Hi, we've been asked for a wire-free robotic lawn mower that finds its way with a dome LiDAR. The buyer supplies garden machines to one of the big tool manufacturers, which sells them under its own label and reopens the price every year. Plan on 20,000 a year and aim for about €600 ex works, without parts that tie us to one expensive source. The users have gardens of up to 2,500 m² and want the whole lawn done every two days.

It should cut at least 250 mm wide, at any height from 35 to 75 mm, set from the phone. It must run 2 hours on a charge at 115 W average, on 18 V. Slopes go up to 20 degrees, and there are roots and lawn edges up to 35 mm high. Keep it within 800 x 560 x 360 mm and 20 kg, so it fits under the dock's roof and one person can carry it. The dock exists: two contacts 50 mm apart, 118 mm above the ground, giving 21 V and 6 A. The mower lives outdoors and gets hosed down, so IP55. It has to pass IEC 60335-2-107, and we want the blades standing within 2 seconds of a stop or a lift. It should slow down for feet, toys and animals before it touches them, and notice if it does touch. People will grab it by the front edge, so that has to take 100 N upward.

We mould, cast, press and machine in house and assemble our own electronics. Around us are suppliers for forgings, extrusions, tube, sheet metal, rubber, springs, sintered parts, gears, plating and paint, so pick what suits.

---

**What the lawn asks for**

1. **Energy.** 115 W for 2 h is 230 Wh. At 18 V that is 12.8 Ah, but a 13 Ah pack would last only 2.03 h when new, so I take 15 Ah. The computer, LiDAR and camera use 17.5 W and the drive motors' brakes 2.5 W, which leaves 95 W for wheels and blades.
2. **Area.** At 0.4 m/s and 250 mm of fresh grass per lane it mows 360 m² an hour, or 720 m² per charge. 2,500 m² takes four charges. The dock refills 15 Ah at 6 A in 2.5 h, or about 3.5 h with the current tapering off toward the end, so four rounds fit into two days.
3. **Slope.** At the 20 kg limit, 20 degrees pulls back with 67 N. Rolling in grass, taken as a tenth of the load, adds 18 N. On a wheel of 115 mm radius that makes 4.9 N m for each of two driven wheels.

**Large wheels meet the edge first**

4. Two driven wheels, 230 mm across, stand at the front, and two 80 mm casters trail behind. With the casters in front, a 40 mm radius would meet a 35 mm edge and need a push of eight times its own load. A 230 mm wheel carrying 74 N needs 6.1 N m for the same edge. Four driven wheels would climb better, but two more gear motors don't fit the price.
5. The battery sits just ahead of the drive axle, so about three quarters of the weight rests on the studded tyres. The mower steers by the difference in wheel speed.
6. Each wheel has an 18 V, 45 W brushless motor with a 66:1 planetary gearbox, and a spring-applied brake on the motor's back. 0.13 N m x 66, at about three quarters efficiency, gives 6.5 N m rated against the 4.9 needed. The peak is 13 N m and the gearbox is good for 15. At 3,300 rpm the mower does 0.6 m/s.
7. The wheel's load acts 40 mm outside the nearer of two 6001 bearings, whose centres are 16 mm apart. That bearing carries 74 N x 56/16 = 259 N, far below its rating of over 2 kN. One die-cast housing serves both sides.

**One disc, five light blades**

8. A single disc cuts 280 mm, driven directly by a 100 W motor at 2,500 rpm. Two smaller discs would double the motor, seal and brake. A rigid bar would hit stones with its full mass. Each swinging blade weighs under 3 g, is held out by about 21 N, and folds back when it strikes.
9. The shield's wall reaches 8 mm below the blades at the sides and rear. Grass enters at the front through a comb.

**Height from the phone, and a deck that gives way**

10. The deck hangs on two 100 mm links, one above the other, so it stays level over 55 mm of lift while the links swing 16 degrees each way. Sliding columns would have to guide the whole deck, and could jam in wet clippings.
11. A worm gear motor turns a Tr8x2 screw at 120 rpm, which gives 4 mm/s. The thread's lead angle is about 5 degrees, so the deck can't drive it back.
12. The screw's carriage only supports a forked shoe under the deck's upper pin. A bump can lift the deck by 56 mm at the lowest cut, but by only 1 mm at the highest.

**Keeping the hose out**

13. The control board, computer and drive motors share one tub and lid, sealed by a 4 mm cord squeezed by 30 per cent. Separate boxes would need a sealed plug on every lead between them.
14. Bumper, stop key, casters and lift carriage carry magnets, and seven Hall sensors read them through the closed wall. None of them needs a hole.
15. The battery has its own bay, open downward, with a screwed cover on a foam gasket.

**Seeing, touching, stopping**

16. The LiDAR stands on the lid and rises through the bonnet as the highest point. Its dome rises 20 mm above its surround, which keeps the view free all round. It looks over low things, so a camera looks ahead from the front at 154 mm.
17. The LiDAR's surround is finned cast aluminium and serves as its heat sink. The estimate is 18 K of warming at 6.5 W, still to be tested. A plastic surround would leave only the LiDAR's own case to shed the heat.
18. The bumper moves 10 mm on three steel plungers. Stopping 17 kg from 0.6 m/s in 10 mm would take about 306 N, so the bar only senses contact. LiDAR and camera must slow the mower first. A lip under the bar's rear edge reaches down to 65 mm, with a 20 mm gap in front of each lower nose screw.
19. A red stop key on top works two sensors, and either one cuts the drives. When the mower is lifted clear, both casters drop 8 mm and release the disc's relays, which brake the blade motor. A lift by the front edge leaves the casters on the ground, so there the controller has to notice it by the gyro and the unloaded wheels.

**What is made, and how**

- Moulded: ASA for the coloured skin in the sun; PP-GF30 for tub, nose and skirt; PA6-GF30 for rims, links and motor cup; PC-ABS for lid and bumper. At 20,000 a year the tools pay, and screw bosses and cable combs come with the moulding. Walls are about 3 mm, with draft.
- Die cast in A380: LiDAR surround and bearing housings. The housing's bearing and seal seats are bored in one chucking, so they share an axis.
- Stamped: hardened 420 blades, zinc-plated caster forks, two aluminium plates.
- Cold headed: plungers, pins, caster stems, charging contacts. Sintered: wheel hubs. Pressed and cured: tyres.
- Bought: gear motors, blade and lift motors, LiDAR, camera, computer, pack, bearings, seals, plugs and screws, mostly in standard sizes.

**Leads**

Leads lie in combs along the tub's floor. The blade motor's lead passes two grommets 76 mm apart in plan, so it folds in an S as the deck rises. The shell's two leads end in sealed M12 plugs on the lid.

**Order of assembly**

1. Tub with grommets, sensors and battery socket.
2. Nose with bumper, chin and camera.
3. Drive units into the side walls.
4. Lift motor, boards, computer, leads.
5. Deck with its links from below, then the lift carriage and the blade motor.
6. Lid with LiDAR; battery and its cover.
7. Shell, then skirt.
8. Casters, wheels, and the disc with its blades last.

Blades change with one screw each, and the battery cover has eight. The two screws at the chin's ends can only be reached with the wheels off.

**Check against the brief**

- Size: met, 725 x 508 x 323 mm of 800 x 560 x 360. Mass: met, 17 kg of 20; the parts still missing below must fit into the other 3 kg.
- Cut: met, 280 mm wide against 250, 30 to 85 mm high against 35 to 75. Setting it from the phone is to be tested: the lift motor and Wi-Fi are there, the app isn't. The disc is central, so 114 mm stays uncut along a wall. That isn't the whole lawn: the buyer must be asked whether users may trim it by hand, or else the disc has to move to one side.
- Run time: to be tested. On paper a new pack gives 270 Wh / 115 W = 2.35 h, or 2 h once the pack has lost 15 per cent. The coils of the drive motors' brakes take 5 W each to lift and a quarter of that at half voltage, so 2.5 W for both while it mows. The coil of the disc's brake asked for below comes on top, and must fit into the 115 W.
- Area in two days: met on paper, as four rounds of 2 + 3.5 h take 22 of 48 h; turns and overlap to be tested.
- 20 degrees: torque met, 4.9 of 6.5 N m rated. Grip on wet grass is to be tested: 67 N on the drive wheels' 138 N asks for 0.49, and more with the nose uphill. How much more must be worked out from the centre of gravity's height; if the studs fall short, they must be deeper or the axle carry more. With shorted windings alone the mower would creep, by estimate at 35 mm/s on 24 degrees, so each drive motor has a spring-applied brake of 0.1 N m: 20 kg pulls with 80 N on that slope, which makes 80 N x 0.115 m / 2 / 66 = 0.07 N m, and somewhat more on one wheel when the mower stands aslant.
- 35 mm edges: missed for square ones. The drive wheels have the torque for them and the skirt clears 49 mm, but from rest the casters can be drawn over a square edge of only about 21 mm. Round roots 35 mm thick are missed too: a caster meets them at 67 degrees, against 62 at that edge. Larger casters find no room between deck and tail. At the lowest cut the shield stands 22 mm up, so the deck must be raised first. A 35 mm edge needs casters of at least 80 x 35/21 = 133 mm, and for them a longer, wider and higher tail, with the control board moved out of their way. Whether the 75 mm of length still free is enough, and whether the tyres grip as well as the 21 mm assume, must be checked first.
- Dock: met, contacts 50 mm apart and 118 mm up.
- IP55: to be tested.
- IEC 60335-2-107: to be tested. Blades standing in 2 s: missed so far; the estimate is right at 2 s, and a lift by the front edge is noticed only by software. The blade motor needs a spring-applied brake, sized from the disc's inertia, and a taller cup to hold it. At the highest cut 44 mm are free above the cup, and whether brake and folded lead both fit there must be checked. The bumper needs some sprung upward play, and a sensor there that drops the disc's relays directly; its guides, which also carry the 100 N, must be worked out for that.
- Slowing before contact: to be tested. Noticing contact: met at the front for things taller than about 90 mm, where the bar's own lower edge stands, and to be tested from there down to 65 mm, where its lip ends. A push on the lip's edge acts 38 mm below the plungers, whose guides are 21 mm long, so the bar slides only while friction stays below 21 / (2 x 38) = 0.28. Missed for lower things, and at the sides and tail, where nothing senses a touch. The lip can't reach lower: a 20-degree slope that the tyres just touch is (191 - 20) mm x tan 20° = 62 mm high there. Anything lower still goes unnoticed, so the camera must steer the mower round it. The skirt needs contact strips at its sides and tail, with the charging contacts moved out beyond them; the strips' section, their leads into the tub and the room in the dock must be worked out first.
- 100 N upward at the front: to be tested. It relies on all three plungers sharing the load. Acting 73 mm ahead of the 21 mm guides, it presses on their front ends with 100 N x 94/21 = 448 N; whether the middle guide and plunger bear that alone must be worked out first, and the guides lengthened if not.
- No expensive single source: missed so far. The LiDAR's seat and surround fit one case, so a second make would need new parts. One must be chosen before tooling, and the lid's screw holes, the LiDAR's plate and the surround laid out to take both.
- €600: not costed, which must be done before release, with the missing parts included. One disc, two driven wheels, shared left and right parts and standard bought sizes serve it; the three brakes, larger casters and contact strips go against it.

The model that follows doesn't yet have the larger casters, the disc's brake, the bumper's upward play, the contact strips or a seat for a second LiDAR, and each of them holds up its release.

design.py (build123d, millimetres) builds the pieces and their assembly, and ends with product, the parts list, where each made piece names the folder of its shop programs. Its other words: bodies: what moves as one, the first standing still; joins: how the copies of a body hold; joints: a tree, each at 0 in the pose drawn; holds_by: the pair that keeps a setting, or hand, or load; lifted: off the floor for this move; stops: copies that meet at the end of a range; loops: pins that close a linkage; couples: gears, screws, belts and cables; followers: pushed along until they touch; rolls: how it runs on the floor; springs: their two ends; cables: drawn only; order: each copy with the way it comes from, and how far; show: about six seconds of the product at work; along: threaded on before the wire is fixed; slings: cloth or cord fast to two bodies; yearly: how many are made in a year; spec: the ratings, loads, sizes and flows of such a product; turn: leaves its place by turning; drives: what moves each axis; tools: tool points with their payload; unit: two parts of one bought reducer or screw. Part 1 of 4:

FILE: design.py
"""Wire-free robotic lawn mower with a dome LiDAR. x runs from nose to tail; the origin is on the ground under the drive axle."""

from functools import cache
from math import asin, atan2, cos, degrees, dist, hypot, radians, sin, sqrt, tan

from build123d import *


WALL = 3  # covers and housings
SEAM = 0.5  # between two covers
CORNER_R, ROOT_R = WALL / 2, WALL / 4  # a moulding's inside corners, and the roots of its ribs and posts
SIDES = (-1, 1)  # left, right

# Shell: stations from the bonnet's corner to the tail's. Height of the crown; ridge, shoulder, haunch and flank crease (x, y, z);
# then how far the skin bulges beside the ridge, above the shoulder, above the haunch and above the flank crease
SHELL = [
    (210, (-155, 116, 214), (-155, 116, 214), (-167, 116, 194), (-178, 115, 173), 0, 0, 0, 0),
    (222, (-139, 111, 222), (-141, 138, 218), (-154, 138, 200), (-166, 138, 181), 0, 0, 0, 0),
    (236, (-119, 106, 232), (-117, 159, 227), (-131, 163, 213), (-145, 165, 197), 0, 0, 0, 0),
    (252, (-94, 101, 245), (-94, 178, 236), (-107, 186, 226), (-119, 192, 214), 1, 2, 0, 0),
    (268, (-65, 96, 260), (-66, 201, 249), (-75, 211, 242), (-83, 220, 234), 2, 4, 0, 0),
    (281, (-33, 92, 275), (-35, 220, 261), (-38, 231, 256), (-40, 239, 248), 1, 5, 0, 0),
    (290, (3, 89, 286), (2, 230, 269), (1, 238, 262), (0, 245, 253), -1, 6, 0, 0),
    (294, (41, 92, 291), (38, 229, 272), (42, 237, 260), (44, 243, 244), -3, 5, 0, 0),
    (294, (72, 98, 290), (68, 221, 271), (80, 231, 248), (85, 241, 224), -4, 4, 0, 0),
    (291, (100, 106, 286), (94, 212, 266), (112, 222, 226), (116, 240, 192), -5, 3, 0, -1),
    (288, (127, 114, 282), (121, 204, 261), (138, 216, 201), (141, 239, 155), -5, 2, -1, -1),
    (285, (153, 120, 278), (147, 198, 256), (163, 214, 188), (168, 239, 132), -5, 0, -1, -1),
    (282, (186, 125, 274), (182, 193, 249), (198, 214, 182), (203, 238, 127), -4, -1, -1, -1),
    (277, (224, 126, 269), (222, 189, 242), (240, 216, 182), (245, 238, 130), -3, -2, -2, -1),
    (274, (261, 125, 267), (262, 188, 239), (280, 219, 190), (290, 237, 136), -2, -1, -2, -2),
    (271, (298, 125, 265), (302, 190, 242), (325, 219, 200), (335, 234, 144), -1, 0, -2, -2),
    (269, (332, 125, 266), (336, 189, 250), (372, 210, 209), (385, 226, 152), 0, 1, -1, -2),
    (268, (362, 124, 268), (367, 177, 259), (414, 194, 214), (434, 206, 161), 1, 1, 3, -2),
    (267, (380, 123, 268), (384, 152, 265), (440, 160, 216), (467, 165, 165), 0, 0, 5, -2),
    (266, (395, 121, 268), (395, 121, 268), (451, 119, 217), (479, 119, 167), 0, 0, 4, -1),
]
NOSE_BOW, TAIL_BOW = -3, 8  # how far the middle of each end stands before its corners
# The shell's lower edge seen from the side (x, z): along the chin, round the wheel arch, along the skirt
RIM_FRONT = [(-177, 168), (-164, 178), (-143, 193), (-117, 209), (-81, 229), (-40, 243), (-16, 247), (6, 249)]  # it still climbs 3 degrees at its end, where the halves of the chin's mould shut
RIM_ARCH = [(12, 237), (30, 235), (52, 229), (77, 217), (99, 197), (117, 169), (135, 138), (148, 118), (164, 109), (190, 107), (250, 112), (316, 118), (375, 127), (420, 137), (470, 143), (520, 146)]

ARCH_RIBS = [15, 19, 23, 27, 31]

# Chin, the band with the camera: its upper and its lower edge (x, y, z), from the arch to the middle
CHIN = [
    ((30, 246, 249), (30, 244, 239)), ((0, 245, 248), (0, 241, 238)), ((-40, 239, 243), (-42, 234, 231)), ((-83, 220, 228), (-76, 214, 213)),
    ((-119, 192, 208), (-103, 187, 187)), ((-145, 165, 191), (-128, 163, 163)), ((-166, 138, 176), (-148, 139, 139)), ((-178, 115, 168), (-159, 116, 125)),
    ((-180, 88, 168), (-161, 88, 124)), ((-181, 45, 168), (-162, 45, 124)), ((-181, 0, 168), (-163, 0, 124)),
]
CHIN_EDGE = [(-158, 125), (-147, 139), (-128, 163), (-103, 187), (-76, 213), (-42, 231), (0, 238), (40, 241)]  # climbs 3 degrees at its end too
CHIN_END = 10
CHIN_SCREWS = [(y, 152) for y in (-105, -45, 45, 105)]
WING_X, WING_Y, WING_SEAT = -2, 222, 244.4  # a screw holds the end of each wing under a post of the shell
WING_FLANGE = [(-100, 213), (5, 215), (5, 260), (-100, 260)]  # turned in along the wing's upper edge
WING_SCREWS = [(WING_X, s * WING_Y) for s in SIDES]
CAMERA_X, CAMERA_Z, CAMERA_BACK, CAMERA_HOLE = -178, 154, -166, 18
CAMERA_SCREWS = [(y, CAMERA_Z) for y in (-19, 19)]

# Black nose: x, lower corner (y, z), crease (y, z)
NOSE = [(-150, 114, 61, 126, 78), (-136, 128, 60, 143, 89), (-117, 144, 59, 162, 118), (-97, 157, 58, 179, 148), (-79, 162, 57, 185, 153), (-60, 165.5, 56, 189, 154)]
NOSE_X, NOSE_TOP = NOSE[0][0], 185
RECESS, RECESS_X = [(117, 86), (121, 119), (-121, 119), (-117, 86)], -147
NOSE_HIGH_SCREWS, NOSE_LOW_SCREWS = [(y, 168) for y in (-80, 80)], [(y, 75) for y in (-70, 70)]
NOSE_LOW_SEAT = -120

# Bumper: y, front, seam, back, bottom, top
BUMPER = [(0, -236, -200, -186, 91, 117), (55, -235, -200, -186, 91, 117), (105, -234, -199, -186, 91, 117), (150, -229, -195, -181, 91, 116), (188, -214, -183, -170, 91, 114),
          (216, -199, -169, -157, 90, 110), (234, -189, -158, -147, 90, 108), (245, -182, -151, -141, 90, 111), (253, -176, -147, -138, 90, 116)]
BUMPER_GROOVES = [0, 50, 100, 148, 190]
BUMPER_SCREWS = [(-170, -207), (-52, -217), (52, -217), (170, -207)]  # y and x of each boss
SUPPORT_Y, SUPPORT_Z, SUPPORT_X = (-102, 0, 102), 103, -185
RING_X, GUIDE_X, SPRING_X = -160, -126, -172
BUMPER_TRAVEL = 10
LIP_Z, LIP_SPANS = 65, [(-235, -80), (-60, 60), (80, 235)]  # under the carrier, open in front of the lower nose screws
PLUNGER_THREAD, PLUNGER_END = 23, GUIDE_X + 10
GUIDE_BORE, GUIDE_PLAY, GUIDE_MOUTH = 8.2, 0.4, 10.6  # the guides flare sideways, so that a knock on a corner can slew the bar

# Skirt: stations from the arch to the tail: upper edge, crease and lower edge (x, y, z)
SKIRT = [
    ((10, 241, 150), (10, 232, 72), (10, 226, 48)), ((110, 240, 130), (110, 232, 72), (110, 226, 48)), ((190, 239, 107), (190, 232, 70), (190, 226, 49)),
    ((260, 238, 113), (260, 232, 74), (260, 226, 53)), ((335, 234, 121), (333, 229, 79), (332, 224, 59)), ((386, 226, 129), (383, 221, 84), (381, 216, 66)),
    ((433, 204, 139), (428, 200, 89), (424, 196, 72)), ((466, 163, 143), (460, 160, 92), (455, 157, 76)), ((480, 110, 144), (474, 108, 93), (469, 106, 77)),
    ((486, 55, 144), (480, 54, 93), (475, 53, 77)), ((488, 0, 144), (482, 0, 93), (477, 0, 77)),
]
SKIRT_EDGE = [(20, 236), (62, 220), (85, 202), (104, 179), (118, 152), (127, 120), (132, 90), (139, 66), (151, 53), (168, 49), (200, 49), (260, 53), (332, 59), (381, 66), (424, 72), (465, 76), (520, 78)]
SKIRT_START = 66
SKIRT_OPENING = [(0, 186), (415, 186), (446, 166), (462, 120), (466, 0)]
NOTCHES = [178 + 24.5 * k for k in range(9)]
SKIRT_POSTS, SKIRT_POST_Z = [(x, s * 198) for x in (250, 365) for s in SIDES], 176
CONTACT_X, CONTACTS = 486, [(y, 118) for y in (-25, 25)]
CONTACT, CONTACT_GRIP = (16, 2.5, 8, 6), 0.06  # head's diameter and height, shank's diameter and length; interference
CONTACT_THREAD, LUG_T, LUG_L = 9, 1, 16  # an M5 end; its nut clamps the lead's ring lug against the shank

# LiDAR and its ribbed surround, which is its heat sink: 0.025 m2 in the open air. With the pad and the spreading that is 4.5 K/W,
# beside 7.7 K/W from the LiDAR's own case, so its 6.5 W warm it by 18 K
LIDAR_X, LIDAR_Z, LIDAR_SIDE, LIDAR_HIGH, DOME_D = 16, 263, 65, 60, 46
LIDAR_HOLES = [(LIDAR_X + x, y) for x in (-24, 24) for y in (-18, 18)]
PLATE, PLATE_T, PLATE_HOLE = (LIDAR_SIDE + 5, LIDAR_SIDE + 3, 5), 3, 3.6  # a flat seat between LiDAR and lid
PLATE_EYE = 10  # clears the stub of the lid's sprue
SURROUND = [(-61, 14), (-27, 67), (67, 64), (94, 30)]
SURROUND_FLOOR, SURROUND_TOP, FIN_PITCH = 262, 303, 7.4
LIDAR_SHOULDER, HEAT_PAD, HEAT_GAP = 23, (58, DOME_D + 5, 3), 2.2  # a collar of the surround squeezes a soft ring onto the LiDAR's case
SURROUND_SCREWS = [(x, y, z) for x, z in ((-10, 275.5), (52, 280)) for y in (-45, 45)]
SURROUND_THREAD = 8.5
LEDGES = {7: [(70, 292), (42, 299), (-18, 294), (-34, 277)], 8: [(65, 292), (40, 296), (9, 293), (-21, 286), (-29, 278)]}  # the two outer fins, seen from the side
HUMP = [((-9, 0, 303), (-9, 38, 303), (-54, 0, 272)), ((-9, 38, 303), (-27, 59, 280), (-54, 13, 272)), ((-9, 38, 303), (70, 42, 303), (-27, 59, 280)),
        ((70, 42, 303), (80, 26, 303), (67, 57, 292)), ((80, 26, 303), (80, 0, 303), (89, 0, 292))]  # three points on each facet

# Control panel: its edge on the shell (x, y, z) and its top face (x, y)
PANEL_EDGE = [(110, 0, 289), (134, 65, 286), (296, 64, 269), (308, 28, 270)]
PANEL_TOP, PANEL_SLOPE = [(112, 0), (137, 61), (278, 55), (295, 25)], -4
KEY_FIELD = [(232, 11), (253, 52), (276, 52), (291, 24)]
KEY_MAT_T, KEY_MAT_SINK, KEY_HOLE = 1.1, 0.2, 10
KEYS = [(248, 0), (280, 0), (264, -33), (264, 33)]  # power, OK, mow, home
KEY_PAD, KEY_PAD_HIGH = [(-5, 5), (0, 10), (5, 5)], 0.4
KEY_LAMPS, LIGHT_PIPE = [(256, 0), (272, 0), (264, -19), (264, 19)], (3, 0.6, 2, 9)  # head's diameter and height, shank's diameter and length
KEYPAD_AT, KEYPAD_SIZE, KEYPAD_FLOOR, KEY_HIGH = (266, 0, 266), (46, 84), 258, 5  # the switches are 6 x 6 x 5
KEYPAD_SCREWS = [(x, y) for x in (-17, 17) for y in (-19, 19)]
KEYPAD_PLUG = -33
KEYPAD_LEAD, KEYPAD_HOLE = (230, KEYPAD_PLUG), 13  # passes the plug, and drains the well

# Stop key, rain sensor and status lamp
STOP = [(341, 31), (355, 46), (370, 46), (384, 31)]
STOP_X, STOP_TOP, STOP_FLOOR, STOP_TRAVEL = 362.5, 277, 255.5, 6.5
STOP_POSTS, STOP_MAGNETS, STOP_MAGNET_Z = (-14, 14), (-33, 33), 249
RAIN_X, RAIN_Z, RAIN_SIZE, RAIN_FLOOR, RAIN_PINS = -89, 255, (18, 28), 245, (-5, 5)
FOOT_CHAMFER = 0.9  # the pad's foot clears the round corner of its well
RAIN_PIN = (4.6, 1.6, 2.56, 11)  # head's diameter and height, shank's diameter and length
LAMP = [(-144, 0), (-133, 4), (-127, 8), (-122, 15), (-113, 20), (-117, 10), (-119, 0)]
LAMP_X, LAMP_Z, LAMP_BOARD_Z, BONNET_SLOPE = -124, 232, 216, 33

# Drive wheels; z of a wheel's pieces is measured outward from WHEEL_Y
AXLE_Z, WHEEL_Y = 115, 220
TREAD_R, BARREL_R, TYRE_W = 104, 99, 49
TYRE_BORE_R = BARREL_R - 2  # stretched 2% onto the rim
STUDS, STUD_ROWS, STUD_R = 28, (-15, 0, 15), 9
STUD_DRAFT = 26  # so that the studs strip from four slides
COVER = [(16, 22), (82, 34), (96, 28)]  # radius and height of the dish's hub, crest and edge
VANES, VANE_OFFSET = 8, 4.5
COVER_SCREWS, CAP_SCREWS, CAP_SEAT = (62, 4), (10, 3), 24  # radius and count
COVER_HOLE, WHEEL_SLEEVE = 13, (9, 6.6, WALL)  # the wheel bolt clamps its washer on a steel sleeve, and that on the shaft's end
RIM_FLANGE, COVER_FLANGE, RING_SEAT = 2.5, 2.7, 0.7  # the tyre lies between a flange of the rim and one of the cover
SHAFT_D, SHAFT_FLAT, HUB_AF, HUB_L = 12, 4.5, 22, 18

# Drive units; z is measured outward from the middle of the mower
GEARBOX_D, GEARBOX_Y, MOTOR_D, MOTOR_Y, GEAR_RATIO = 52, 158, 42, 46, 66
GEARBOX_END, SHAFT_END = GEARBOX_Y - 50, WHEEL_Y
BRAKE_Y = 20  # the brake on the motor's back ends here
COLLAR_D, COLLAR_Y, HOUSING_BOLT, GEARBOX_PCD, HOUSING_END = 62, 168, 30, 44, 194
WHEEL_BEARINGS, HOUSING_BORE = (160, 176), 27.98
SHOULDER_Y, SEAL_SEAT, SEAL_W, HOUSING_LEAD = WHEEL_BEARINGS[1] + 8, 24, 7, 0.8  # the lip seal, DIN 3760, goes in last and from outside: until then an anvil reaches the bearings through its seat
SPACER = (27, 24, WHEEL_BEARINGS[1] - WHEEL_BEARINGS[0] - 8)
BEARING_SLEEVE = (16, SHAFT_D + 0.2, SPACER[2])  # between the inner rings: it takes the press's force past the balls
SPIGOT_D, RING_GROOVE = COLLAR_D - 0.2, (GEARBOX_Y + 3, 2.7, 1.4)  # the O-ring's groove: start, width and depth; the ring is squeezed 18 to 28%

# Tub and lid
TUB_WALL, TUB_X, TUB_Y, TUB_CORNER, TUB_DRAFT = 3.5, (-104, 432), 157, 30, 1.5
RIM_Z, LOW_FLOOR, HIGH_FLOOR, STEP_X, FLANGE = 190, 64, 125, 38, 24
SEAL_D, SEAL_OUT, LID_Z = 4, 1.2, 193
SEAL_FLOOR = LID_Z - 0.7 * SEAL_D
LID_TOP, LID_RIDGE, LID_RIDGE_PLAN = 226, 241, (-35, 400, 72)
LID_HOOD, LID_HOOD_PLAN = 248, (196, 298, 26)  # over the lift motor
LID_SCREWS = [*((x, s * 171) for x in (-76, 50, 175, 300) for s in SIDES), *((x, s * y) for x, y in ((-118, 100), (446, 60)) for s in SIDES), *((433, s * 158) for s in SIDES)]
TOWERS = [(x, s * 170, z) for x, z in ((-45, 246), (100, 255), (372, 241)) for s in SIDES]
BAY_X, BAY_SIZE, BAY_TOP = -57, (58, 174), 147
BATTERY_SIZE, BATTERY_Z = (54, 170, 74), 69
PACK_SOCKET, PACK_PLUG, PACK_SCREWS = (BAY_X, 66, 157), (20, 12, 22), (-16, 16)  # the pack plugs in as it slides home
PACK_BLADE, PACK_POLES = (0.8, 6.3, 38), (-6, 0, 6)  # plus, thermistor, minus
BAY_COVER = (BAY_SIZE[0] + 28, BAY_SIZE[1] + 16, 6)  # width, length and corner
GASKET, GASKET_T, STAND_OFF = (BAY_SIZE[0] + 8, BAY_SIZE[1] + 10, 7), 3, 7.2  # a frame of foam inside the screws
COVER_Z = LOW_FLOOR - 2  # squeezes it by a third, with about 100 N; between the screws the cover bows less than 0.1
BAY_SCREWS = [(BAY_X + s * 37, 56 * k - 84) for s in SIDES for k in range(4)]
WELL_X, WELL_Y, WELL_TOP = (128, 293), 66, 213
BOARD_AT, BOARD_SIZE, BOARD_T = (352, 0, 144), (104, 200), 1.6
BOARD_SCREWS = [(x, y) for x, end in ((-47, 95), (47, 86)) for y in (-end, -47, 11, end)]
COMPUTER_AT, COMPUTER_SIZE = (BAY_X, -18, 159), (56, 120)
COMPUTER_SCREWS = [(x, y) for x in (-22, 22) for y in (-54, 54)]
SOCKETS = {"battery": (-41, 80), "left drive": (-44.5, -73), "blade": (-43.6, -18), "right drive": (-44.5, 37), "charge": (37, 76), "lift": (45, -66), "computer": (43, 52), "keypad": (46, 28),
           "left bumper": (-24, -95), "home": (-8, -95), "left stop": (10, -95), "left caster": (28, -95),
           "right bumper": (-32, 95), "pack heat": (-18, 95), "bonnet": (-2, 95), "right stop": (14, 95), "right caster": (30, 95)}
PLUG_PEGS = [(2.3, s * 13.7) for s in SIDES]  # of the blade motor's socket, from its middle
GROMMET_D, LARGE_GROMMET_D = 12, 22  # each hole passes its lead's plug; the blade motor's crimped contacts get their housing afterwards
GROMMET_SWELL, GROMMET_GRIP = 1.11, 0.88  # a free grommet against its hole, and its bore against its lead
TWIN_LEADS = [(3, -2), (3, 2)]  # diameter and y of each lead
TUB_GROMMETS = {"blade": (165, -46, WELL_TOP + TUB_WALL), "charge": (415, 0, HIGH_FLOOR + TUB_WALL)}
CAMERA_GROMMET = (0, 166)
LIDAR_GROMMET = (68, 0, LID_RIDGE)
LID_SOCKETS = {"keypad": ((112, 33, LID_RIDGE), 0), "bonnet": ((-68, 25, LID_TOP), 90)}  # sealed M12 sockets for the shell's two leads, and the way each plug points
SOCKET_THREAD, SOCKET_DEEP, PLUG_HIGH, PLUG_L = 16, 10, 21, 28
GROMMET_HOLES = {"blade": LARGE_GROMMET_D, "charge": GROMMET_D}
FLOOR_RIBS, LANES, LANE_Z = (85, 230), [88 + 9 * k for k in range(5)], 137  # the leads lie in combs on the ribs
BREATHER = (150, 110, LID_TOP)
ANTENNAS = [(-60, -100), (-60, 100), (60, -110)]
SENSOR_REACH = 10  # from a small board's screw to its sensor or lamp
SMALL_BOARD = (-13, 13, 14, [(0, 0)])  # its two ends, its width and its screw
SENSOR_PEGS, SENSOR_PILOT = [(SENSOR_REACH, s * 8.3) for s in SIDES], 8  # two pegs keep a Hall board from turning

# Cutting deck, drawn at its lowest
DISC_X, CUT_LOW, CUT_HIGH, CUT_WIDTH = 200, 30, 85, 280
LIFT = CUT_HIGH - CUT_LOW
BLADES, BLADE_SIZE, BLADE_EYE, DISC_R = 5, (35, 18, 0.6), 8, 125
BLADE_R = CUT_WIDTH / 2 - BLADE_SIZE[0] + BLADE_EYE
BLADE_BEVEL, BLADE_HOLE = 18, 6.3
DISC_Z, DISC_SEAT, DISC_PCD = 31, 38, 30
BLADE_SHAFT_D, BLADE_SHAFT_END, BLADE_SEAL = 12, DISC_SEAT - 13, (22, 5)  # the hub is clamped against the step from 12 to 8, with 65 MPa at 4 kN
HUB_TOP, HUB_D, HUB_PILOT, HUB_BORE = 45, 44, 18, (8.04, 3.02)
SHIELD_Z, SHIELD = 53, [(-152, 70), (-70, 182), (75, 153), (152, 55)]
BLADE_MOTOR, BLADE_MOTOR_PCD, CUP_D, CUP_TOP, CUP_SCREW_R = (60, 50), 38, 72, 114, 42
HEAT_PLATE_D, HEAT_PLATE_T, HEAT_PLATE_BORE, HEAT_PLATE_HOLE = 130, 2, 16, 4.4
CUP_Z, CUP_GROMMET = SHIELD_Z + HEAT_PLATE_T, (11, 14)  # across the well from the tub's grommet, so that the lead folds in a wide S as the deck rises
ARM_L, ARM_W, ARM_Y, PIN_D, PIN_L = 100, 8, 39, 6, 124
PIN_HOLE, ROD_SEAT, CUP_PAD = PIN_D + 0.1, PIN_D - 0.06, ARM_Y - 1.25
ARM_EYE, ARM_WEB, BUSH = 13.4, 3.2, (8, 5)  # the bushes' seats: diameter and depth
PIVOT_X, PIVOT_Z, ANCHOR_Z, SPRING_Y = 150, (131, 165), 195, 58
PIN_CLIP, PIN_COLLAR = (5, 11, 0.7), (10, 1.8)  # each pin slides in up to its collar, and one clip holds it
PIVOT_CLIP_Y, DECK_CLIP_Y = 52.6, ARM_Y + ARM_W + 0.2
ARM_ANGLE = degrees(asin(LIFT / 2 / ARM_L))
HANG_X, HANG_Z = PIVOT_X + ARM_L * cos(radians(ARM_ANGLE)), tuple(z - LIFT / 2 for z in PIVOT_Z)
BRACKET_SCREWS = [(x, s * y) for x, y in ((116, 45), (175, 78)) for s in SIDES]
SCREW_X, SCREW_LEAD, SCREW_END, GUIDE_Y = 273, 2, 113, 27
SCREW_D = 8
BELLOWS = (16.5, 27.5, 0.6, 4, 8)  # bore, crest, wall, cuff and folds: it closes to 17.6, and works between 78.6 and 22.6
JAW, FORK_ROOT, HOME_POST, FLOAT = 3.4, -18.5, 25.5, LIFT + 1
CARRIAGE_Z = HANG_Z[1] - PIN_D / 2 - 0.1 - JAW
LIFT_SCREWS = [(x, y) for x in (-24, 10) for y in (-13, 13)]
LIFT_RING, LIFT_GROOVE = (16, 2), (2.7, 1.5)  # O-ring under the motor: bore and cord; its groove's width and depth
NUT_BODY, NUT_FLANGE, NUT_PCD, NUT_SEAT = 10.2, (22, 3.5), 16, -11.5
ROD_TOP, ROD_L, ROD_GROOVE = WELL_TOP + 13, 112, (3.5, PIN_CLIP[2] + 0.05)

# Casters
CASTER_X, CASTER_Y, TRAIL, CASTER_D, CASTER_W, CASTER_DROP = 398, 121, 28, 80, 34, 8
FORK_Z, FORK_T, FORK_GAP, FORK_BEND, FORK_HOLE, FORK_CORNER = 88, 3, 40, 3, 8.3, 8
FORK_SIDE = [(-15, 82), (TRAIL - 10, 30), (TRAIL + 12, 30), (TRAIL + 12, 48), (17, 82)]
STEM_D, STEM_TOP, SOCKET_Z, SOCKET_SCREWS, POCKET_TOP = 10, 156.5, (92, 140), (23, 3), 161
STEM_GROOVE, STEM_THREAD = SOCKET_Z[1] + 1 + CASTER_DROP, 13
STEM_NECK, NECK_CORNER = (8.1, 1.6), 1.5  # a square under the collar: the fork holds the stem while the nut is turned

# Coil springs: wire, outside diameter, coils, free and fitted length
SPRING_RISE = (HANG_X - PIVOT_X, HANG_Z[0] - ANCHOR_Z)
BUMPER_SPRING = (0.9, 13, 6, 34, RECESS_X - SPRING_X)
STOP_SPRING = (0.6, 9, 7, 28, STOP_TOP - 2.4 - STOP_FLOOR)
RELIEF_SPRING = (0.8, 7, 80, 77, round(hypot(*SPRING_RISE) - PIN_D, 2))

# Pilot and clearance holes, and bosses, for screws that form their thread
PILOT = {2.2: 1.7, 2.9: 2.3, 3.5: 2.8, 4.2: 3.3}
CLEAR = {2.2: 2.5, 2.9: 3.3, 3.5: 4, 4.2: 4.8}
BOSS = {2.2: 5, 2.9: 6.4, 3.5: 7.6, 4.2: 9}
HEADS = {2.2: (4.2, 1.8), 2.9: (5.5, 2.4), 3.5: (6.6, 2.9), 4.2: (8, 3.5), 3: (5.6, 2.4), 4: (8, 3.1)}  # diameter and height of pan heads


def slope(angle):
    return tan(radians(angle))


def block(x0, x1, y0, y1, z0, z1):
    return Solid.make_box(x1 - x0, y1 - y0, z1 - z0, Plane((x0, y0, z0)))


def flip(point):
    x, y, *z = point
    return (x, -y, *z)


def both(half):
    """A whole outline from the half at +y."""
    return [*(flip(p) for p in half), *(p for p in half[::-1] if p[1])] if half[0][1] == 0 else [*(flip(p) for p in half if p[1]), *half[::-1]]


def oblong(x0, x1, y):
    return both([(x0, y), (x1, y)])


def circle_of(radius, count, first=0):
    return [(radius * cos(radians(first + 360 * k / count)), radius * sin(radians(first + 360 * k / count))) for k in range(count)]


def outline(points, radius=0, inset=0, z=0):
    """A polygon, drawn anticlockwise, with round corners; moved in by 'inset' about the same centres."""
    points, corners = [Vector(x, y, z) for x, y, *_ in points], []
    for a, b, c in zip([points[-1], *points], points, [*points[1:], points[0]]):
        u, v = (b - a).normalized(), (c - b).normalized()
        m, n, hand = Vector(-u.Y, u.X), Vector(-v.Y, v.X), 1 if u.cross(v).Z > 0 else -1
        mitre = (m + n) / (1 + m.dot(n))
        if radius:
            centre, r = b + mitre * radius * hand, radius * hand - inset
            corners.append([centre - way * r for way in (m, mitre.normalized(), n)])
        else:
            corners.append([b + mitre * inset])
    edges = []
    for corner, following in zip(corners, [*corners[1:], corners[0]]):
        edges += [Edge.make_three_point_arc(*corner)] if radius else []
        edges.append(Edge.make_line(corner[-1], following[0]))
    return Wire(edges)


def drafted(points, radius, wide, narrow, draft=1, inset=0):
    """A prism that has the outline at the height 'wide' and tapers toward the height 'narrow'."""
    return Solid.make_loft([outline(points, radius, inset, wide), outline(points, radius, inset + abs(wide - narrow) * slope(draft), narrow)], ruled=True)


def turned(*points):
    """A profile of (radius, z) turned about Z."""
    return Solid.revolve(Face(Wire.make_polygon([(r, 0, z) for r, z in points])), 360, Axis.Z)


def peg(d, root, tip, at=(0, 0), draft=1):
    """A drafted round post, or hole, that is d across at its tip."""
    return Pos(*at[:2]) * turned((0, root), (d / 2 + abs(tip - root) * slope(draft), root), (d / 2, tip), (0, tip))


def rod(d, z0, z1, at=(0, 0)):
    return Solid.make_cylinder(d / 2, abs(z1 - z0), Plane((*at[:2], min(z0, z1))))


def boss(screw, root, tip, at):
    return peg(BOSS[screw], root, tip, at)


def pilot(screw, mouth, floor, at):
    """The cored hole for a screw that forms its thread, with a lead-in."""
    r, way = PILOT[screw] / 2, 1 if floor > mouth else -1
    return Pos(*at[:2]) * turned((0, mouth), (r + 0.5, mouth), (r + 0.05, mouth + 0.5 * way), (r + 0.05 - abs(floor - mouth) * slope(0.55), floor), (0, floor))


def lead_in(d, mouth, way, at=(0, 0), size=0.5):
    """The chamfer at a hole's mouth; 'way' is 1 if the hole runs upward from there."""
    return Pos(*at[:2]) * turned((0, mouth - way * 0.1), (d / 2 + size + 0.1, mouth - way * 0.1), (d / 2 - 0.3, mouth + way * (size + 0.3)), (0, mouth + way * (size + 0.3)))


def edges_at(edges, *levels, axis=Axis.Z):
    """Those of the edges that lie in one of the levels."""
    return edges.filter_by(lambda edge: any(all(abs((edge @ k).dot(axis.direction) - level) < 0.001 for k in (0, 0.3, 0.7)) for level in levels))


def round_off(solid, radius, *levels):
    """The solid with its edges in these levels rounded."""
    return solid.fillet(radius, edges_at(solid.edges(), *levels))


def inside_corners(shape, least=50):
    """The edges at which two faces meet in an inside corner of at least that angle."""
    seen, corners = {}, ShapeList()
    for face in shape.faces():
        for edge in face.edges():
            normal = face.normal_at(edge @ 0.5)
            if edge in seen and seen[edge].cross(normal).dot(edge % 0.5) > sin(radians(least)):
                corners.append(edge)
            seen[edge] = normal
    return corners


def steps(points):
    """Running length along a row of points."""
    run = [0]
    for a, b in zip(points, points[1:]):
        run.append(run[-1] + dist(a, b))
    return run


def hoop(half, run):
    """A smooth U through a row of points that ends in the middle, and their mirror images, shut by a straight line."""
    half = [Vector(p) for p in half]
    ways = [(half[1] - half[0]) / run[1], Vector(0, -1, 0)]
    edge = Edge.make_spline(half, ways, parameters=run, scale=False)
    return Wire([edge, edge.mirror(Plane.XZ), Edge.make_line(half[0], flip(half[0]))])


def outward(row):
    """The level direction to the left of a row of points, at each of them."""
    row = [Vector(x, y) for x, y, *_ in row]
    legs = [(b - a).normalized() for a, b in zip(row, row[1:])]
    return [Vector(-t.Y, t.X).normalized() for t in (a + b for a, b in zip([legs[0], *legs], [*legs, legs[-1]]))]


def banded(bands):
    """A solid from bands of hoops, creased where two bands meet and flat at both ends."""
    faces = [face for band in bands for face in Shell.make_loft(band, ruled=len(band) == 2).faces()]
    return Solid(Shell([Face(bands[0][0]), *faces, Face(bands[-1][-1])])).fix()


def side_view(edges, close):
    """What lies between a line seen from the side and the level 'close', right across the mower."""
    a, b = edges[0] @ 0, edges[-1] @ 1
    corners = [b, Vector(b.X, b.Y, close), Vector(a.X, a.Y, close), a]
    face = Face(Wire([*edges, *(Edge.make_line(p, q) for p, q in zip(corners, corners[1:]))]))
    return Solid.extrude(Pos(0, -320, 0) * face, (0, 640, 0))


def curve(points, up=0):
    return Edge.make_spline([(x, 0, z + up) for x, z in points])


def rim_line(up=0):
    front, arch = curve(RIM_FRONT, up), curve(RIM_ARCH, up)
    ends = [Edge.make_line(front @ 0 - Vector(80, 0, 3), front @ 0), Edge.make_line(arch @ 1, arch @ 1 + Vector(60, 0, 0))]
    return [ends[0], front, Edge.make_line(front @ 1, arch @ 0), arch, ends[1]]


@cache
def under_rim(up=0):
    """All that lies below the shell's lower edge."""
    return side_view(rim_line(up), 0)


def belt(side, run, bows, drops):
    """A ring round the shell through the stations of one side, with a short straight at each corner, where a ridge runs out."""
    feet = [p + Vector(2 * bow, -p.Y, -2 * drop).normalized() * 4 for p, bow, drop in zip((side[0], side[-1]), bows, drops)]
    ends = [Edge.make_spline([flip(p), (p.X + bow, 0, p.Z - drop), p], parameters=[0, 1, 2]) for p, bow, drop in zip(feet, bows, drops)]
    right = [Edge.make_line(feet[0], side[0]), Edge.make_spline(side, [ends[0] % 1 * (side[1] - side[0]).length / run[1], ends[1] % 1 * (side[-1] - side[-2]).length / (run[-2] - run[-1])], parameters=run, scale=False), Edge.make_line(side[-1], feet[1])]
    return [ends[0], *right, ends[1], *(edge.mirror(Plane.XZ) for edge in right[::-1])]


@cache
def shell_body(inset=0):
    """The shell's outer form as one solid, or the room that lies 'inset' inside it."""
    ridge, shoulder, haunch, flank = ([Vector(row[k]) for row in SHELL] for k in range(1, 5))
    out, run, up = outward([(SHELL[0][3][0] + NOSE_BOW, 0, 0), *haunch, (SHELL[-1][3][0] + TAIL_BOW, 0, 0)])[1:-1], steps([row[2] for row in SHELL]), Vector(0, 0, 1)
    shoulder = [p - (n * 0.45 + up * 1.05) * inset for p, n in zip(shoulder, out)]
    haunch, flank = ([p - (n * 0.95 + up * 0.45) * inset for p, n in zip(ring, out)] for ring in (haunch, flank))
    high, low = ([(a + b) / 2 + (n * (a - b).Z + up * (b - a).dot(n)).normalized() * row[k] for a, b, n, row in zip(upper, lower, out, SHELL)] for upper, lower, k in ((shoulder, haunch, 7), (haunch, flank, 8)))
    foot = [Vector(p.X, p.Y, 60) + n * (p.Z - 60) * slope(2.5) for p, n in zip(flank, out)]
    drops, bows = (SHELL[0][1][2] - SHELL[0][0], SHELL[-1][1][2] - SHELL[-1][0]), (NOSE_BOW, TAIL_BOW)
    belts = [belt(foot, run, bows, (0, 0)), *(belt(ring, run, bows, drops) for ring in (flank, low, haunch, high, shoulder))]
    nose, tail = belts[-1][0], belts[-1][4]
    ridge = [nose @ 1, *(p - up * 1.1 * inset for p in ridge[1:-1]), tail @ 1]
    scoop, swell = ([a + (b - a) * k / 3 + up * row[4 + k] for a, b, row in zip(ridge, shoulder, SHELL)] for k in (1, 2))
    crown = [Vector(p.X + NOSE_BOW / 2 ** k + TAIL_BOW / 2 ** (len(SHELL) - 1 - k), 0, row[0] - 1.1 * inset) for k, (p, row) in enumerate(zip(ridge, SHELL))]
    ridge, scoop, swell, crown = (Wire([Edge.make_spline(line, parameters=run)]) for line in (ridge, scoop, swell, [nose @ 0.5, *crown[1:-1], tail @ 0.5]))
    wing = Shell.make_loft([Wire([belts[-1][2]]), swell, scoop, ridge]).face()
    faces = [Face(Wire(belts[0])), wing, wing.mirror(Plane.XZ), Shell.make_loft([ridge.mirror(Plane.XZ), crown, ridge]).face()]
    for band in (belts[0:2], belts[1:4], belts[3:6]):
        faces += Shell.make_loft([Wire(edges) for edges in band], ruled=len(band) == 2).faces()
    return Solid(Shell(faces)).fix()


def tilted(x, z, angle):
    """The frame at (x, 0, z) whose own x rises toward the tail by the angle."""
    return Pos(x, 0, z) * Rot(0, -angle, 0)


def below(frame, depth=0):
    return frame * block(-300, 300, -300, 300, -200, -depth)


@cache
def chin_body(inset=0):
    upper, lower = ([Vector(row[k]) for row in CHIN] for k in range(2))
    run, out = steps([row[0] for row in CHIN]), outward([row[0] for row in CHIN] + [flip(CHIN[-2][0])])
    upper, lower = ([p + (n * 0.95 + Vector(0, 0, 0.35)) * inset for p, n in zip(ring, out)] for ring in (upper, lower))
    upper, lower = ([a + (a - b).normalized() * 7 for a, b in zip(*pair)] for pair in ((upper, lower), (lower, upper)))
    rings = [hoop([(p.X + inset * (k == 0), p.Y, z or p.Z) for k, p in enumerate(ring)], run) for ring, z in ((lower, 70 - inset), (lower, None), (upper, None), (upper, 310 + inset))]
    return banded([rings[0:2], rings[1:3], rings[2:4]])


@cache
def under_chin(up=0):
    edge = curve(CHIN_EDGE, up)
    return side_view([Edge.make_line(edge @ 0 - Vector(100, 0, 4), edge @ 0), edge], 0)


@cache
def nose_body(inset=0):
    """The black nose as one solid, open upward."""
    sections = [[(x + inset * 0.85, y, z) for y, z in ((y0 - inset * 0.7, z0 + inset), (y1 - inset * 0.9, z1 + inset * 0.3), (y1 - inset * 0.9, 230 + inset))] for x, y0, z0, y1, z1 in NOSE]
    return Solid.make_loft([Wire.make_polygon([*half, *(flip(p) for p in half[::-1])]) for half in sections])


def over_nose():
    return tilted(NOSE_X, NOSE_TOP, -1.5) * block(-100, 200, -300, 300, 0, 100)


@cache
def skirt_body(inset=0):
    upper, crease, lower = ([Vector(row[k]) for row in SKIRT] for k in range(3))
    run, out = steps([row[0] for row in SKIRT]), outward([row[0] for row in SKIRT] + [flip(SKIRT[-2][0])])
    top = [Vector(a.X, a.Y, 260) + n * (260 - a.Z) * slope(1.2) for a, n in zip(upper, out)]
    foot = [a + (a - b) * (a.Z - 30) / (b.Z - a.Z) for a, b in zip(lower, crease)]
    rings = [hoop([p - n * inset for p, n in zip(ring, out)], run) for ring in (foot, crease, [a + (a - b).normalized() * 6 for a, b in zip(upper, crease)], top)]
    return banded([rings[0:2], rings[1:3], rings[2:4]])


@cache
def under_skirt(inset=0):
    """All that lies below the skirt's floor and ahead of its wheel arch."""
    edge = curve([(x + n.X * inset, z + n.Y * inset) for (x, z), n in zip(SKIRT_EDGE, outward(SKIRT_EDGE))])
    return side_view([Edge.make_line(edge @ 0 - Vector(60, 0, 0), edge @ 0), edge], 0)


@cache
def bumper_body(front, inset=0, past=0):
    """The bumper ahead of its seam, or behind it; 'past' carries it on beyond the seam."""
    poles = [(0, 1), (0.5, 0.975), (0.8, 0.95), (0.95, 0.6), (1.2, 0.2), (1.15, 0.06), (0.7, 0.03), (0, 0)] if front else [(0, 1), (0.85, 0.96), (1.18, 0.8), (1.18, 0.2), (0.85, 0.04), (0, 0)]
    way, sections, last = -1 if front else 1, [], BUMPER[-1][0]
    for y, x0, seam, x1, z0, z1 in [*((-row[0], *row[1:]) for row in BUMPER[:0:-1]), *BUMPER]:
        deep, end = abs((x0 if front else x1) - seam) - inset * (1 + 0.2 * (abs(y) > 160)), inset * (abs(y) == last)
        points = [(seam - end / 2 + way * (u * deep - past * (u == 0)), z0 + inset + v * (z1 - z0 - 2 * inset)) for u, v in poles]
        points = [(x, y * (1 - (end + way * (x - seam) * slope(3)) / last), z) for x, z in points]
        sections.append(Wire([Edge.make_bezier(*points), Edge.make_line(points[-1], points[0])]))
    return Solid.make_loft(sections)


def hump(inset=0):
    """The faceted mound round the LiDAR."""
    mound = block(-80, 110, -80, 80, SURROUND_FLOOR - inset, SURROUND_TOP - inset)
    for a, b, c in {*HUMP, *(tuple(flip(p) for p in facet) for facet in HUMP if facet[0][1] and facet[1][1])}:
        normal = (Vector(b) - Vector(a)).cross(Vector(c) - Vector(a)).normalized()
        normal *= 1 if normal.Z > 0 else -1
        mound = mound.split(Plane(Vector(a) - normal * inset, z_dir=normal), Keep.BOTTOM)
    return mound


PANEL_LEDGE, PANEL_FACE = tilted(110, 284, -5.7), tilted(110, 290, PANEL_SLOPE)
BONNET = tilted(LAMP_X, LAMP_Z, BONNET_SLOPE)
RAIN_FACE = tilted(RAIN_X, RAIN_Z, 30)
RAIN_PLAN = oblong(RAIN_X - RAIN_SIZE[0] / 2, RAIN_X + RAIN_SIZE[0] / 2, RAIN_SIZE[1] / 2)
LAMP_SCREW = (LAMP_X, SENSOR_REACH)


def height_on(frame, x):
    plane = Plane(frame)
    return plane.origin.Z - (x - plane.origin.X) * plane.z_dir.X / plane.z_dir.Z


KEY_MAT = tilted(KEYS[0][0], height_on(PANEL_FACE, KEYS[0][0]) - KEY_MAT_T - KEY_MAT_SINK, PANEL_SLOPE) * Pos(-KEYS[0][0], 0)


def make_shell(rim=under_rim):
    (kx, _, kz), bar = KEYPAD_AT, 261
    pocket = oblong(KEYPAD_LEAD[0] - 8, kx + KEYPAD_SIZE[0] / 2 + 3, KEYPAD_SIZE[1] / 2 + 4)
    keypad_screws = [(kx + x, y) for x, y in KEYPAD_SCREWS]
    wells = [(both(SURROUND), 5, SURROUND_FLOOR), (pocket, 5, KEYPAD_FLOOR), (both(STOP), 4, STOP_FLOOR), (RAIN_PLAN, 7, RAIN_FLOOR)]
    wing_posts = [boss(3.5, 280, WING_SEAT, at) - under_rim(-SEAM) for at in WING_SCREWS]
    with BuildPart() as room:
        add(shell_body(WALL))
        add([drafted(plan, r, floor - WALL, 310, -1, -WALL) for plan, r, floor in wells], mode=Mode.SUBTRACT)
        add(drafted(both(PANEL_EDGE), 3, 255, 310, -1, -2.5) - below(PANEL_LEDGE, WALL), mode=Mode.SUBTRACT)
        add(drafted(oblong(STOP_X - 12, STOP_X + 12, 57), 3, bar, 280, -2), mode=Mode.SUBTRACT)
        add(drafted(oblong(-149, -108, 24), 4, 205, 255, -1) - below(BONNET, 4.2), mode=Mode.SUBTRACT)
        add([*(boss(4.2, 280, z, (x, y)) for x, y, z in TOWERS), boss(2.9, 240, LAMP_BOARD_Z + BOARD_T, LAMP_SCREW), *wing_posts], mode=Mode.SUBTRACT)
    with BuildPart() as shell:
        add(shell_body())
        add([peg(2, 228, 248, (x, s * (244.7 - x / 22)), 2) for x in ARCH_RIBS for s in SIDES])
        add(rim().cut(*wing_posts), mode=Mode.SUBTRACT)
        add(room.part, mode=Mode.SUBTRACT)
        corners = inside_corners(shell.part).filter_by(lambda edge: abs((edge @ 0.5).Z - bar) > 0.001)
        fillet(corners.filter_by(lambda edge: abs((edge @ 0.5).Y) < 100 or 160 < abs((edge @ 0.5).Y) < 180), CORNER_R)  # round the wells and the posts
        fillet(inside_corners(shell.part, 40).filter_by(lambda edge: edge.length > 500), CORNER_R)  # behind the flanks' creases
        fillet(inside_corners(shell.part).filter_by(lambda edge: any(dist(tuple(edge @ 0.5)[:2], at) < BOSS[3.5] for at in WING_SCREWS)), ROOT_R)
        # wells for the surround, keypad, stop key and rain sensor; seats for the panel and the lamp's lens
        add([drafted(plan, r, floor, 310, -1, -0.3) for plan, r, floor in wells], mode=Mode.SUBTRACT)
        fillet(edges_at(inside_corners(shell.part), SURROUND_FLOOR, KEYPAD_FLOOR, RAIN_FLOOR), CORNER_R)  # the stop key's hem lands in the corner of its well
        add(drafted(both(PANEL_EDGE), 1, 260, 310, -1, -0.15) - below(PANEL_LEDGE), mode=Mode.SUBTRACT)
        add(drafted(both(LAMP), 0.8, 212, 250, -0.6, -0.1) - below(BONNET, 1.8), mode=Mode.SUBTRACT)
        add([Plane.YZ * drafted([(s * y, z) for y, z in ((44, 263), (54, 266), (54, 272), (44, 272))][::s], 0, STOP_X - 9, STOP_X + 9, 0) & drafted(oblong(STOP_X - 9, STOP_X + 9, 60), 0, 272, 262, 10) for s in SIDES], mode=Mode.SUBTRACT)
        add([*(boss(2.9, KEYPAD_FLOOR - 1, kz, at) for at in keypad_screws), *(peg(10.5, SURROUND_FLOOR - 1, z, (x, y)) for x, y, z in SURROUND_SCREWS)])
        # holes
        add(drafted(oblong(LIDAR_X - 39, LIDAR_GROMMET[0] + 12, 38), 6, SURROUND_FLOOR + 1, SURROUND_FLOOR - 4), mode=Mode.SUBTRACT)
        add([solid for x, y, z in SURROUND_SCREWS for solid in (peg(6.2, SURROUND_FLOOR - 4, z - WALL, (x, y)), rod(CLEAR[2.9], z - 4, z + 1, (x, y)))], mode=Mode.SUBTRACT)
        add([rod(d, STOP_FLOOR - 4, STOP_FLOOR + 1, (STOP_X, y)) for d, places in ((7.2, STOP_POSTS), (11, STOP_MAGNETS)) for y in places], mode=Mode.SUBTRACT)
        add([rod(KEYPAD_HOLE, KEYPAD_FLOOR - 4, KEYPAD_FLOOR + 1, KEYPAD_LEAD), peg(5, 245, 222, (LAMP_X, 0)), *(rod(5, RAIN_FLOOR - 4, RAIN_FLOOR + 1, (RAIN_X, y)) for y in RAIN_PINS)], mode=Mode.SUBTRACT)
        add([*(pilot(4.2, z, z + 16.8, (x, y)) for x, y, z in TOWERS), *(pilot(2.9, kz, kz - 9, at) for at in keypad_screws), pilot(2.9, LAMP_BOARD_Z + BOARD_T, LAMP_BOARD_Z + 11, LAMP_SCREW)], mode=Mode.SUBTRACT)
        add([pilot(3.5, WING_SEAT + 3.3, WING_SEAT + 24, at) for at in WING_SCREWS], mode=Mode.SUBTRACT)
    return shell.part


def wing_flange():
    """Its underside is level for the screw's head, and its slot opens toward the tail, along the mould's pull."""
    r = CLEAR[3.5] / 2
    slot = Pos(WING_X, WING_Y) * drafted(both([(-r - 1, r), (15, r + 0.3)]), r - 0.2, 200, 260, 0)
    return drafted(WING_FLANGE, 0, 200, 260, 0).cut(under_rim(-SEAM - WALL) & below(tilted(WING_X, WING_SEAT, 0.6)), slot)

def make_chin():
    facet = both([(CAMERA_Z - 12, 13), (CAMERA_Z - 3, 18), (CAMERA_Z + 12, 13)])
    facet, flange = [(y, z) for z, y in facet][::-1], wing_flange()
    with BuildPart() as room:
        add(chin_body(WALL))
        add([Plane.YZ * boss(3.5, -185, NOSE_X, at) for at in CHIN_SCREWS] + [Plane.YZ * boss(2.2, -185, CAMERA_BACK, at) for at in CAMERA_SCREWS], mode=Mode.SUBTRACT)
        add(Plane.YZ * drafted(facet, 0, CAMERA_X + WALL, -160, -4, 2.5))
        add([flange, flange.mirror(Plane.XZ)], mode=Mode.SUBTRACT)
    with BuildPart() as chin:
        add(chin_body())
        add(Plane.YZ * drafted(facet, 0, CAMERA_X, -160, -4))
        add(under_rim(-SEAM), mode=Mode.INTERSECT)
        add([under_chin(), block(CHIN_END, 100, -300, 300, 0, 400)], mode=Mode.SUBTRACT)
        add(room.part, mode=Mode.SUBTRACT)
        fillet(inside_corners(chin.part).filter_by(lambda edge: abs((edge @ 0.5).Y) > WING_FLANGE[0][1]), CORNER_R)  # under the flanges
        add([Plane.YZ * peg(20.4, -190, CAMERA_X, (0, CAMERA_Z)), Plane.YZ * rod(CAMERA_HOLE, -190, CAMERA_X + WALL + 1, (0, CAMERA_Z))], mode=Mode.SUBTRACT)
        add([Plane.YZ * pilot(3.5, NOSE_X, NOSE_X - 20.3, at) for at in CHIN_SCREWS] + [Plane.YZ * pilot(2.2, CAMERA_BACK, CAMERA_BACK - 6, at) for at in CAMERA_SCREWS], mode=Mode.SUBTRACT)
    return chin.part


def make_camera_bezel():
    with BuildPart() as bezel:
        with BuildSketch(Plane.XZ):
            Polygon((4.5, -3), (CAMERA_HOLE / 2 - 0.1, -3), (CAMERA_HOLE / 2 - 0.05, 0), (10, 0), (10, 0.8), (9, 1.6), (7, 1.6), (6.1, 0.4), (6.1, -1.2), (4.5, -1.2), align=None)
        revolve(axis=Axis.Z)
    return bezel.part


def tub_front(z):
    return TUB_X[0] + (RIM_Z - z) * slope(TUB_DRAFT)


def plunger_guide(at):
    """The outer guides have more side play, so that only the middle one locates the bar."""
    ends = [(GUIDE_X, GUIDE_BORE + GUIDE_PLAY * bool(at[0]) + 0.02, GUIDE_BORE), (RECESS_X, GUIDE_MOUTH, GUIDE_BORE + 0.44)]
    return Solid.make_loft([Wire([Edge.make_ellipse(wide / 2, high / 2, Plane((*at, x)))]) for x, wide, high in ends], ruled=True)


def make_nose():
    back, inside = tub_front(NOSE_HIGH_SCREWS[0][1]) - 1, NOSE_X + WALL * 0.85
    supports = [(y, SUPPORT_Z) for y in SUPPORT_Y]
    with BuildPart() as nose:
        add(nose_body())
        add([over_nose(), nose_body(WALL)], mode=Mode.SUBTRACT)
        fillet(inside_corners(nose.part, 15), CORNER_R)
        # the recess with its three rings, and the plungers' guides behind them
        add(Plane.YZ * drafted(RECESS, 7, inside - 1, RECESS_X + WALL, 2, -2.5))
        add(Plane.YZ * drafted(RECESS, 7, NOSE_X - 1, RECESS_X, 3), mode=Mode.SUBTRACT)
        add([Plane.YZ * solid for at in supports for solid in (peg(25.5, RECESS_X + 1, RING_X, at), peg(14, RECESS_X + 1, GUIDE_X, at))])
        add([Plane.YZ * solid for at in supports for solid in (peg(21.4, RING_X - 1, RECESS_X, at), plunger_guide(at))], mode=Mode.SUBTRACT)
        # posts and wells for the screws to the tub
        add([Plane.YZ * boss(4.2, inside - 1, back, at) for at in NOSE_HIGH_SCREWS] + [Plane.YZ * peg(14.5, inside - 1, NOSE_LOW_SEAT + WALL, at) for at in NOSE_LOW_SCREWS])
        fillet(edges_at(inside_corners(nose.part), inside, RECESS_X + WALL, axis=Axis.X).filter_by(lambda edge: edge.is_closed), 0.5)
        add([Plane.YZ * solid for at in NOSE_HIGH_SCREWS for solid in (pilot(4.2, back, back - 14, at), peg(4.5, NOSE_X - 1, back - 17, at))], mode=Mode.SUBTRACT)
        add([Plane.YZ * solid for at in NOSE_LOW_SCREWS for solid in (peg(9.5, NOSE_X - 1, NOSE_LOW_SEAT, at), rod(CLEAR[4.2], NOSE_LOW_SEAT - 1, NOSE_LOW_SEAT + 4, at))], mode=Mode.SUBTRACT)
        add([Plane.YZ * rod(CLEAR[3.5], NOSE_X - 1, inside + 1, at) for at in CHIN_SCREWS], mode=Mode.SUBTRACT)
        add(drafted([(BAY_X - BAY_COVER[0] / 2 - 2, -114), (0, -118), (0, 118), (BAY_X - BAY_COVER[0] / 2 - 2, 114)], 6, 40, 70, 0), mode=Mode.SUBTRACT)  # clears the battery's cover
        add(Plane.YZ * drafted([(-26, 138), (26, 138), (26, 172), (-26, 172)], 5, NOSE_X - 1, inside + 1), mode=Mode.SUBTRACT)
    return nose.part


def make_bumper():
    grooves = []
    for y in sorted({s * y for y in BUMPER_GROOVES for s in SIDES}):
        a, b = next(pair for pair in zip(BUMPER, BUMPER[1:]) if pair[1][0] >= abs(y))
        front = a[1] + (b[1] - a[1]) * (abs(y) - a[0]) / (b[0] - a[0])
        wedge = Solid.extrude(Face(Wire.make_polygon([(-25, 0, 0), (-25, 6, 12), (-25, -6, 12)])), (50, 0, 0))
        grooves.append(Pos(front + 11, y, SUPPORT_Z + 3.5 - (abs(y) > 160) * 2) * Rot(0, -42, 0) * wedge)
    with BuildPart() as room:
        add(bumper_body(True, 3.4, 2))
        add([Plane.YZ * boss(3.5, -245, x, (y, SUPPORT_Z)) for y, x in BUMPER_SCREWS], mode=Mode.SUBTRACT)
    with BuildPart() as bumper:
        add(bumper_body(True))
        add(room.part, mode=Mode.SUBTRACT)
        add([groove - bumper_body(True, 1.6, 3) for groove in grooves], mode=Mode.SUBTRACT)
        add([Plane.YZ * pilot(3.5, x, x - 11.5, (y, SUPPORT_Z)) for y, x in BUMPER_SCREWS], mode=Mode.SUBTRACT)
    return bumper.part


def make_bumper_carrier():
    supports = [(y, SUPPORT_Z) for y in SUPPORT_Y]
    lip = Pos(-3.4, 0) * bumper_behind() - Pos(-0.4, 0) * bumper_behind()
    with BuildPart() as carrier:
        add(bumper_body(False, 0, -0.3))
        add([lip & block(-210, -120, y0, y1, LIP_Z, SUPPORT_Z - 5) for y0, y1 in LIP_SPANS])
        add([Plane.YZ * peg(13, SUPPORT_X - 5, SUPPORT_X, at, 8) for at in supports])
        add([bumper_body(False, WALL, 2), *(Plane.YZ * peg(12.5, -205, SUPPORT_X - WALL, at, 2) for at in supports)], mode=Mode.SUBTRACT)
        add([Plane.YZ * peg(11.5, -160, x, (y, SUPPORT_Z)) - (bumper_behind()) for y, x in BUMPER_SCREWS])
        add([Plane.YZ * solid for y, x in BUMPER_SCREWS for solid in (peg(7.4, -150, x + WALL, (y, SUPPORT_Z)), rod(CLEAR[3.5], x - 1, x + 4, (y, SUPPORT_Z)))], mode=Mode.SUBTRACT)
        add([Plane.YZ * rod(5.3, SUPPORT_X - 4, SUPPORT_X + 1, at) for at in supports], mode=Mode.SUBTRACT)
    return carrier.part


@cache
def bumper_behind():
    """What lies behind the middle of the carrier's back wall."""
    line = [(x1 - 1.6, y) for y, _, _, x1, *_ in BUMPER]
    edge = Edge.make_spline([*(flip(p) for p in line[:0:-1]), *line])
    corners = [edge @ 1, (-100, line[-1][1]), (-100, -line[-1][1]), edge @ 0]
    return Solid.extrude(Face(Wire([edge, *(Edge.make_line(a, b) for a, b in zip(corners, corners[1:]))])), (0, 0, 200))


def make_bumper_support():
    """The horn that covers a plunger and its spring; z runs from the carrier toward the nose."""
    floor, end = SPRING_X - SUPPORT_X, RECESS_X - BUMPER_TRAVEL - SUPPORT_X
    with BuildPart() as horn:
        with BuildSketch(Plane.XZ):
            with BuildLine():
                Polyline((6, 0), (2.6, 0), (2.75, floor), (7, floor), (7.4, end), (9.4, end), (9.2, floor + 4))
                Spline((9.2, floor + 4), (8.6, floor - 1), (6.9, floor / 2 - 1), (6, 0))
            make_face()
        revolve(axis=Axis.Z)
        add([peg(12, -1, floor - 2.5, (0, s * 11.4), 2) for s in SIDES], mode=Mode.SUBTRACT)  # a scoop in each side
    return horn.part


def make_skirt():
    notches = []
    for x in NOTCHES:
        top = 78 + (x - NOTCHES[0]) * 0.05
        notches.append(Plane.ZX * drafted([(30, x - 7), (top, x - 5.5), (top, x + 5.5), (30, x + 7)], 0, -260, 260, 0))
    with BuildPart() as room:
        add(skirt_body(3.5))
        add(under_skirt(WALL), mode=Mode.SUBTRACT)
        fillet(room.edges(Select.NEW), CORNER_R)
        add([peg(17, 40, SKIRT_POST_Z, at) for at in SKIRT_POSTS], mode=Mode.SUBTRACT)
        fillet(room.edges(Select.NEW), ROOT_R)
    with BuildPart() as skirt:
        add(skirt_body())
        add([under_skirt(), drafted(oblong(0, SKIRT_START, 300), 0, 215, 300, 3)], mode=Mode.SUBTRACT)
        add(Compound(notches) - skirt_body(1.5), mode=Mode.SUBTRACT)
        add([under_rim(-SEAM).fuse(block(200, 380, -210, 210, 100, 200))], mode=Mode.INTERSECT)
        add([Plane.YZ * peg(19, CONTACT_X - 3, CONTACT_X, at, 10) for at in CONTACTS])
        add(room.part, mode=Mode.SUBTRACT)
        add(drafted(both(SKIRT_OPENING), 12, 45, 240, -0.6), mode=Mode.SUBTRACT)
        add([solid for at in SKIRT_POSTS for solid in (peg(12, 40, SKIRT_POST_Z - WALL, at), rod(CLEAR[4.2], SKIRT_POST_Z - 4, SKIRT_POST_Z + 1, at))], mode=Mode.SUBTRACT)
        add([Plane.YZ * rod(CONTACT[2], CONTACT_X - 9, CONTACT_X + 1, at) for at in CONTACTS], mode=Mode.SUBTRACT)
    return skirt.part


def make_lidar_surround():
    plan, plan_room = drafted(both(SURROUND), 5, SURROUND_FLOOR, 310, 0.6, -0.1), block(-70, 100, -75, 75, SURROUND_FLOOR - 1, 310)
    fin, ledge = (Plane.YZ * drafted([(-root, 266), (root, 266), (tip, 304), (-tip, 304)], 0, -70, 100, 0) for root, tip in ((1.7, 1.2), (2.7, 0.7)))
    collar = LIDAR_Z + LIDAR_SHOULDER + HEAT_GAP
    with BuildPart() as ribs:
        add([Pos(0, FIN_PITCH * k) * fin for k in range(-6, 7)])
        add(hump(), mode=Mode.INTERSECT)
    with BuildPart() as surround:
        add(hump(3.4))
        add(ribs.part)
        add([Pos(0, s * FIN_PITCH * k) * (ledge & Plane.XZ * drafted([(line[0][0], 270), *line, (line[-1][0], 270)], 0, -5, 5, 0)) for k, line in LEDGES.items() for s in SIDES])
        add(peg(57, 292, SURROUND_TOP - 2.5, (LIDAR_X, 0), 3))
        add(peg(58, 310, SURROUND_TOP - 2.5, (LIDAR_X, 0), 25), mode=Mode.SUBTRACT)
        add(plan, mode=Mode.INTERSECT)
        add(plan & shell_body())
        posts = [peg(HEAT_PAD[0], 310, collar, (LIDAR_X, 0), 2), *(peg(7, 310, z, (x, y), 2) for x, y, z in SURROUND_SCREWS)]
        add((plan_room & shell_body(2.2)).fuse(hump(5.8)).cut(*posts), mode=Mode.SUBTRACT)
        add([peg(HEAT_PAD[1], 310, collar - 1, (LIDAR_X, 0), 2), *(rod(3, z, z + SURROUND_THREAD, (x, y)) for x, y, z in SURROUND_SCREWS)], mode=Mode.SUBTRACT)
    return surround.part


def panel_body(inset=0):
    edge, top = both(PANEL_EDGE), both(PANEL_TOP)
    plans = [[(v.X, v.Y) for v in (e @ 0 for e in outline(points, 0, inset + more).order_edges())] for points, more in ((edge, 0), (edge, 0.2), (top, 0))]
    heights = [[height_on(PANEL_LEDGE, x) - inset for x, _ in plans[0]], [p[2] - inset * 0.8 for p in edge], [height_on(PANEL_FACE, x) - inset for x, _ in plans[2]]]
    return Solid.make_loft([Wire.make_polygon([(*p, z) for p, z in zip(plan, zs)]) for plan, zs in zip(plans, heights)], ruled=True)


def make_panel():
    with BuildPart() as panel:
        add(panel_body())
        add(panel_body(2.6), mode=Mode.SUBTRACT)
        add(KEY_MAT * drafted(both(KEY_FIELD), 2, 0, 4, -6, -0.1), mode=Mode.SUBTRACT)
        add([KEY_MAT * peg(KEY_HOLE, 1, -3, at, 6) for at in KEYS], mode=Mode.SUBTRACT)
        add([rod(LIGHT_PIPE[2] + 0.1, KEYPAD_AT[2], 300, at) for at in KEY_LAMPS], mode=Mode.SUBTRACT)
    return panel.part


def make_key_mat():
    """A soft skin over the panel's four holes; a stem under each key reaches its switch."""
    switch = KEYPAD_AT[2] + BOARD_T + KEY_HIGH
    with BuildPart() as mat:
        add(drafted(both(KEY_FIELD), 2, 0, KEY_MAT_T, 3))
        add([Pos(at) * drafted(both(KEY_PAD), 1, KEY_MAT_T - 0.1, KEY_MAT_T + KEY_PAD_HIGH, 30) for at in KEYS])
        add([rod(LIGHT_PIPE[2] + 0.2, -1, 3, at) for at in KEY_LAMPS], mode=Mode.SUBTRACT)
        add([peg(4, 0.5, switch + 0.3 - height_on(KEY_MAT, x), (x, y), 4) for x, y in KEYS])
    return mat.part
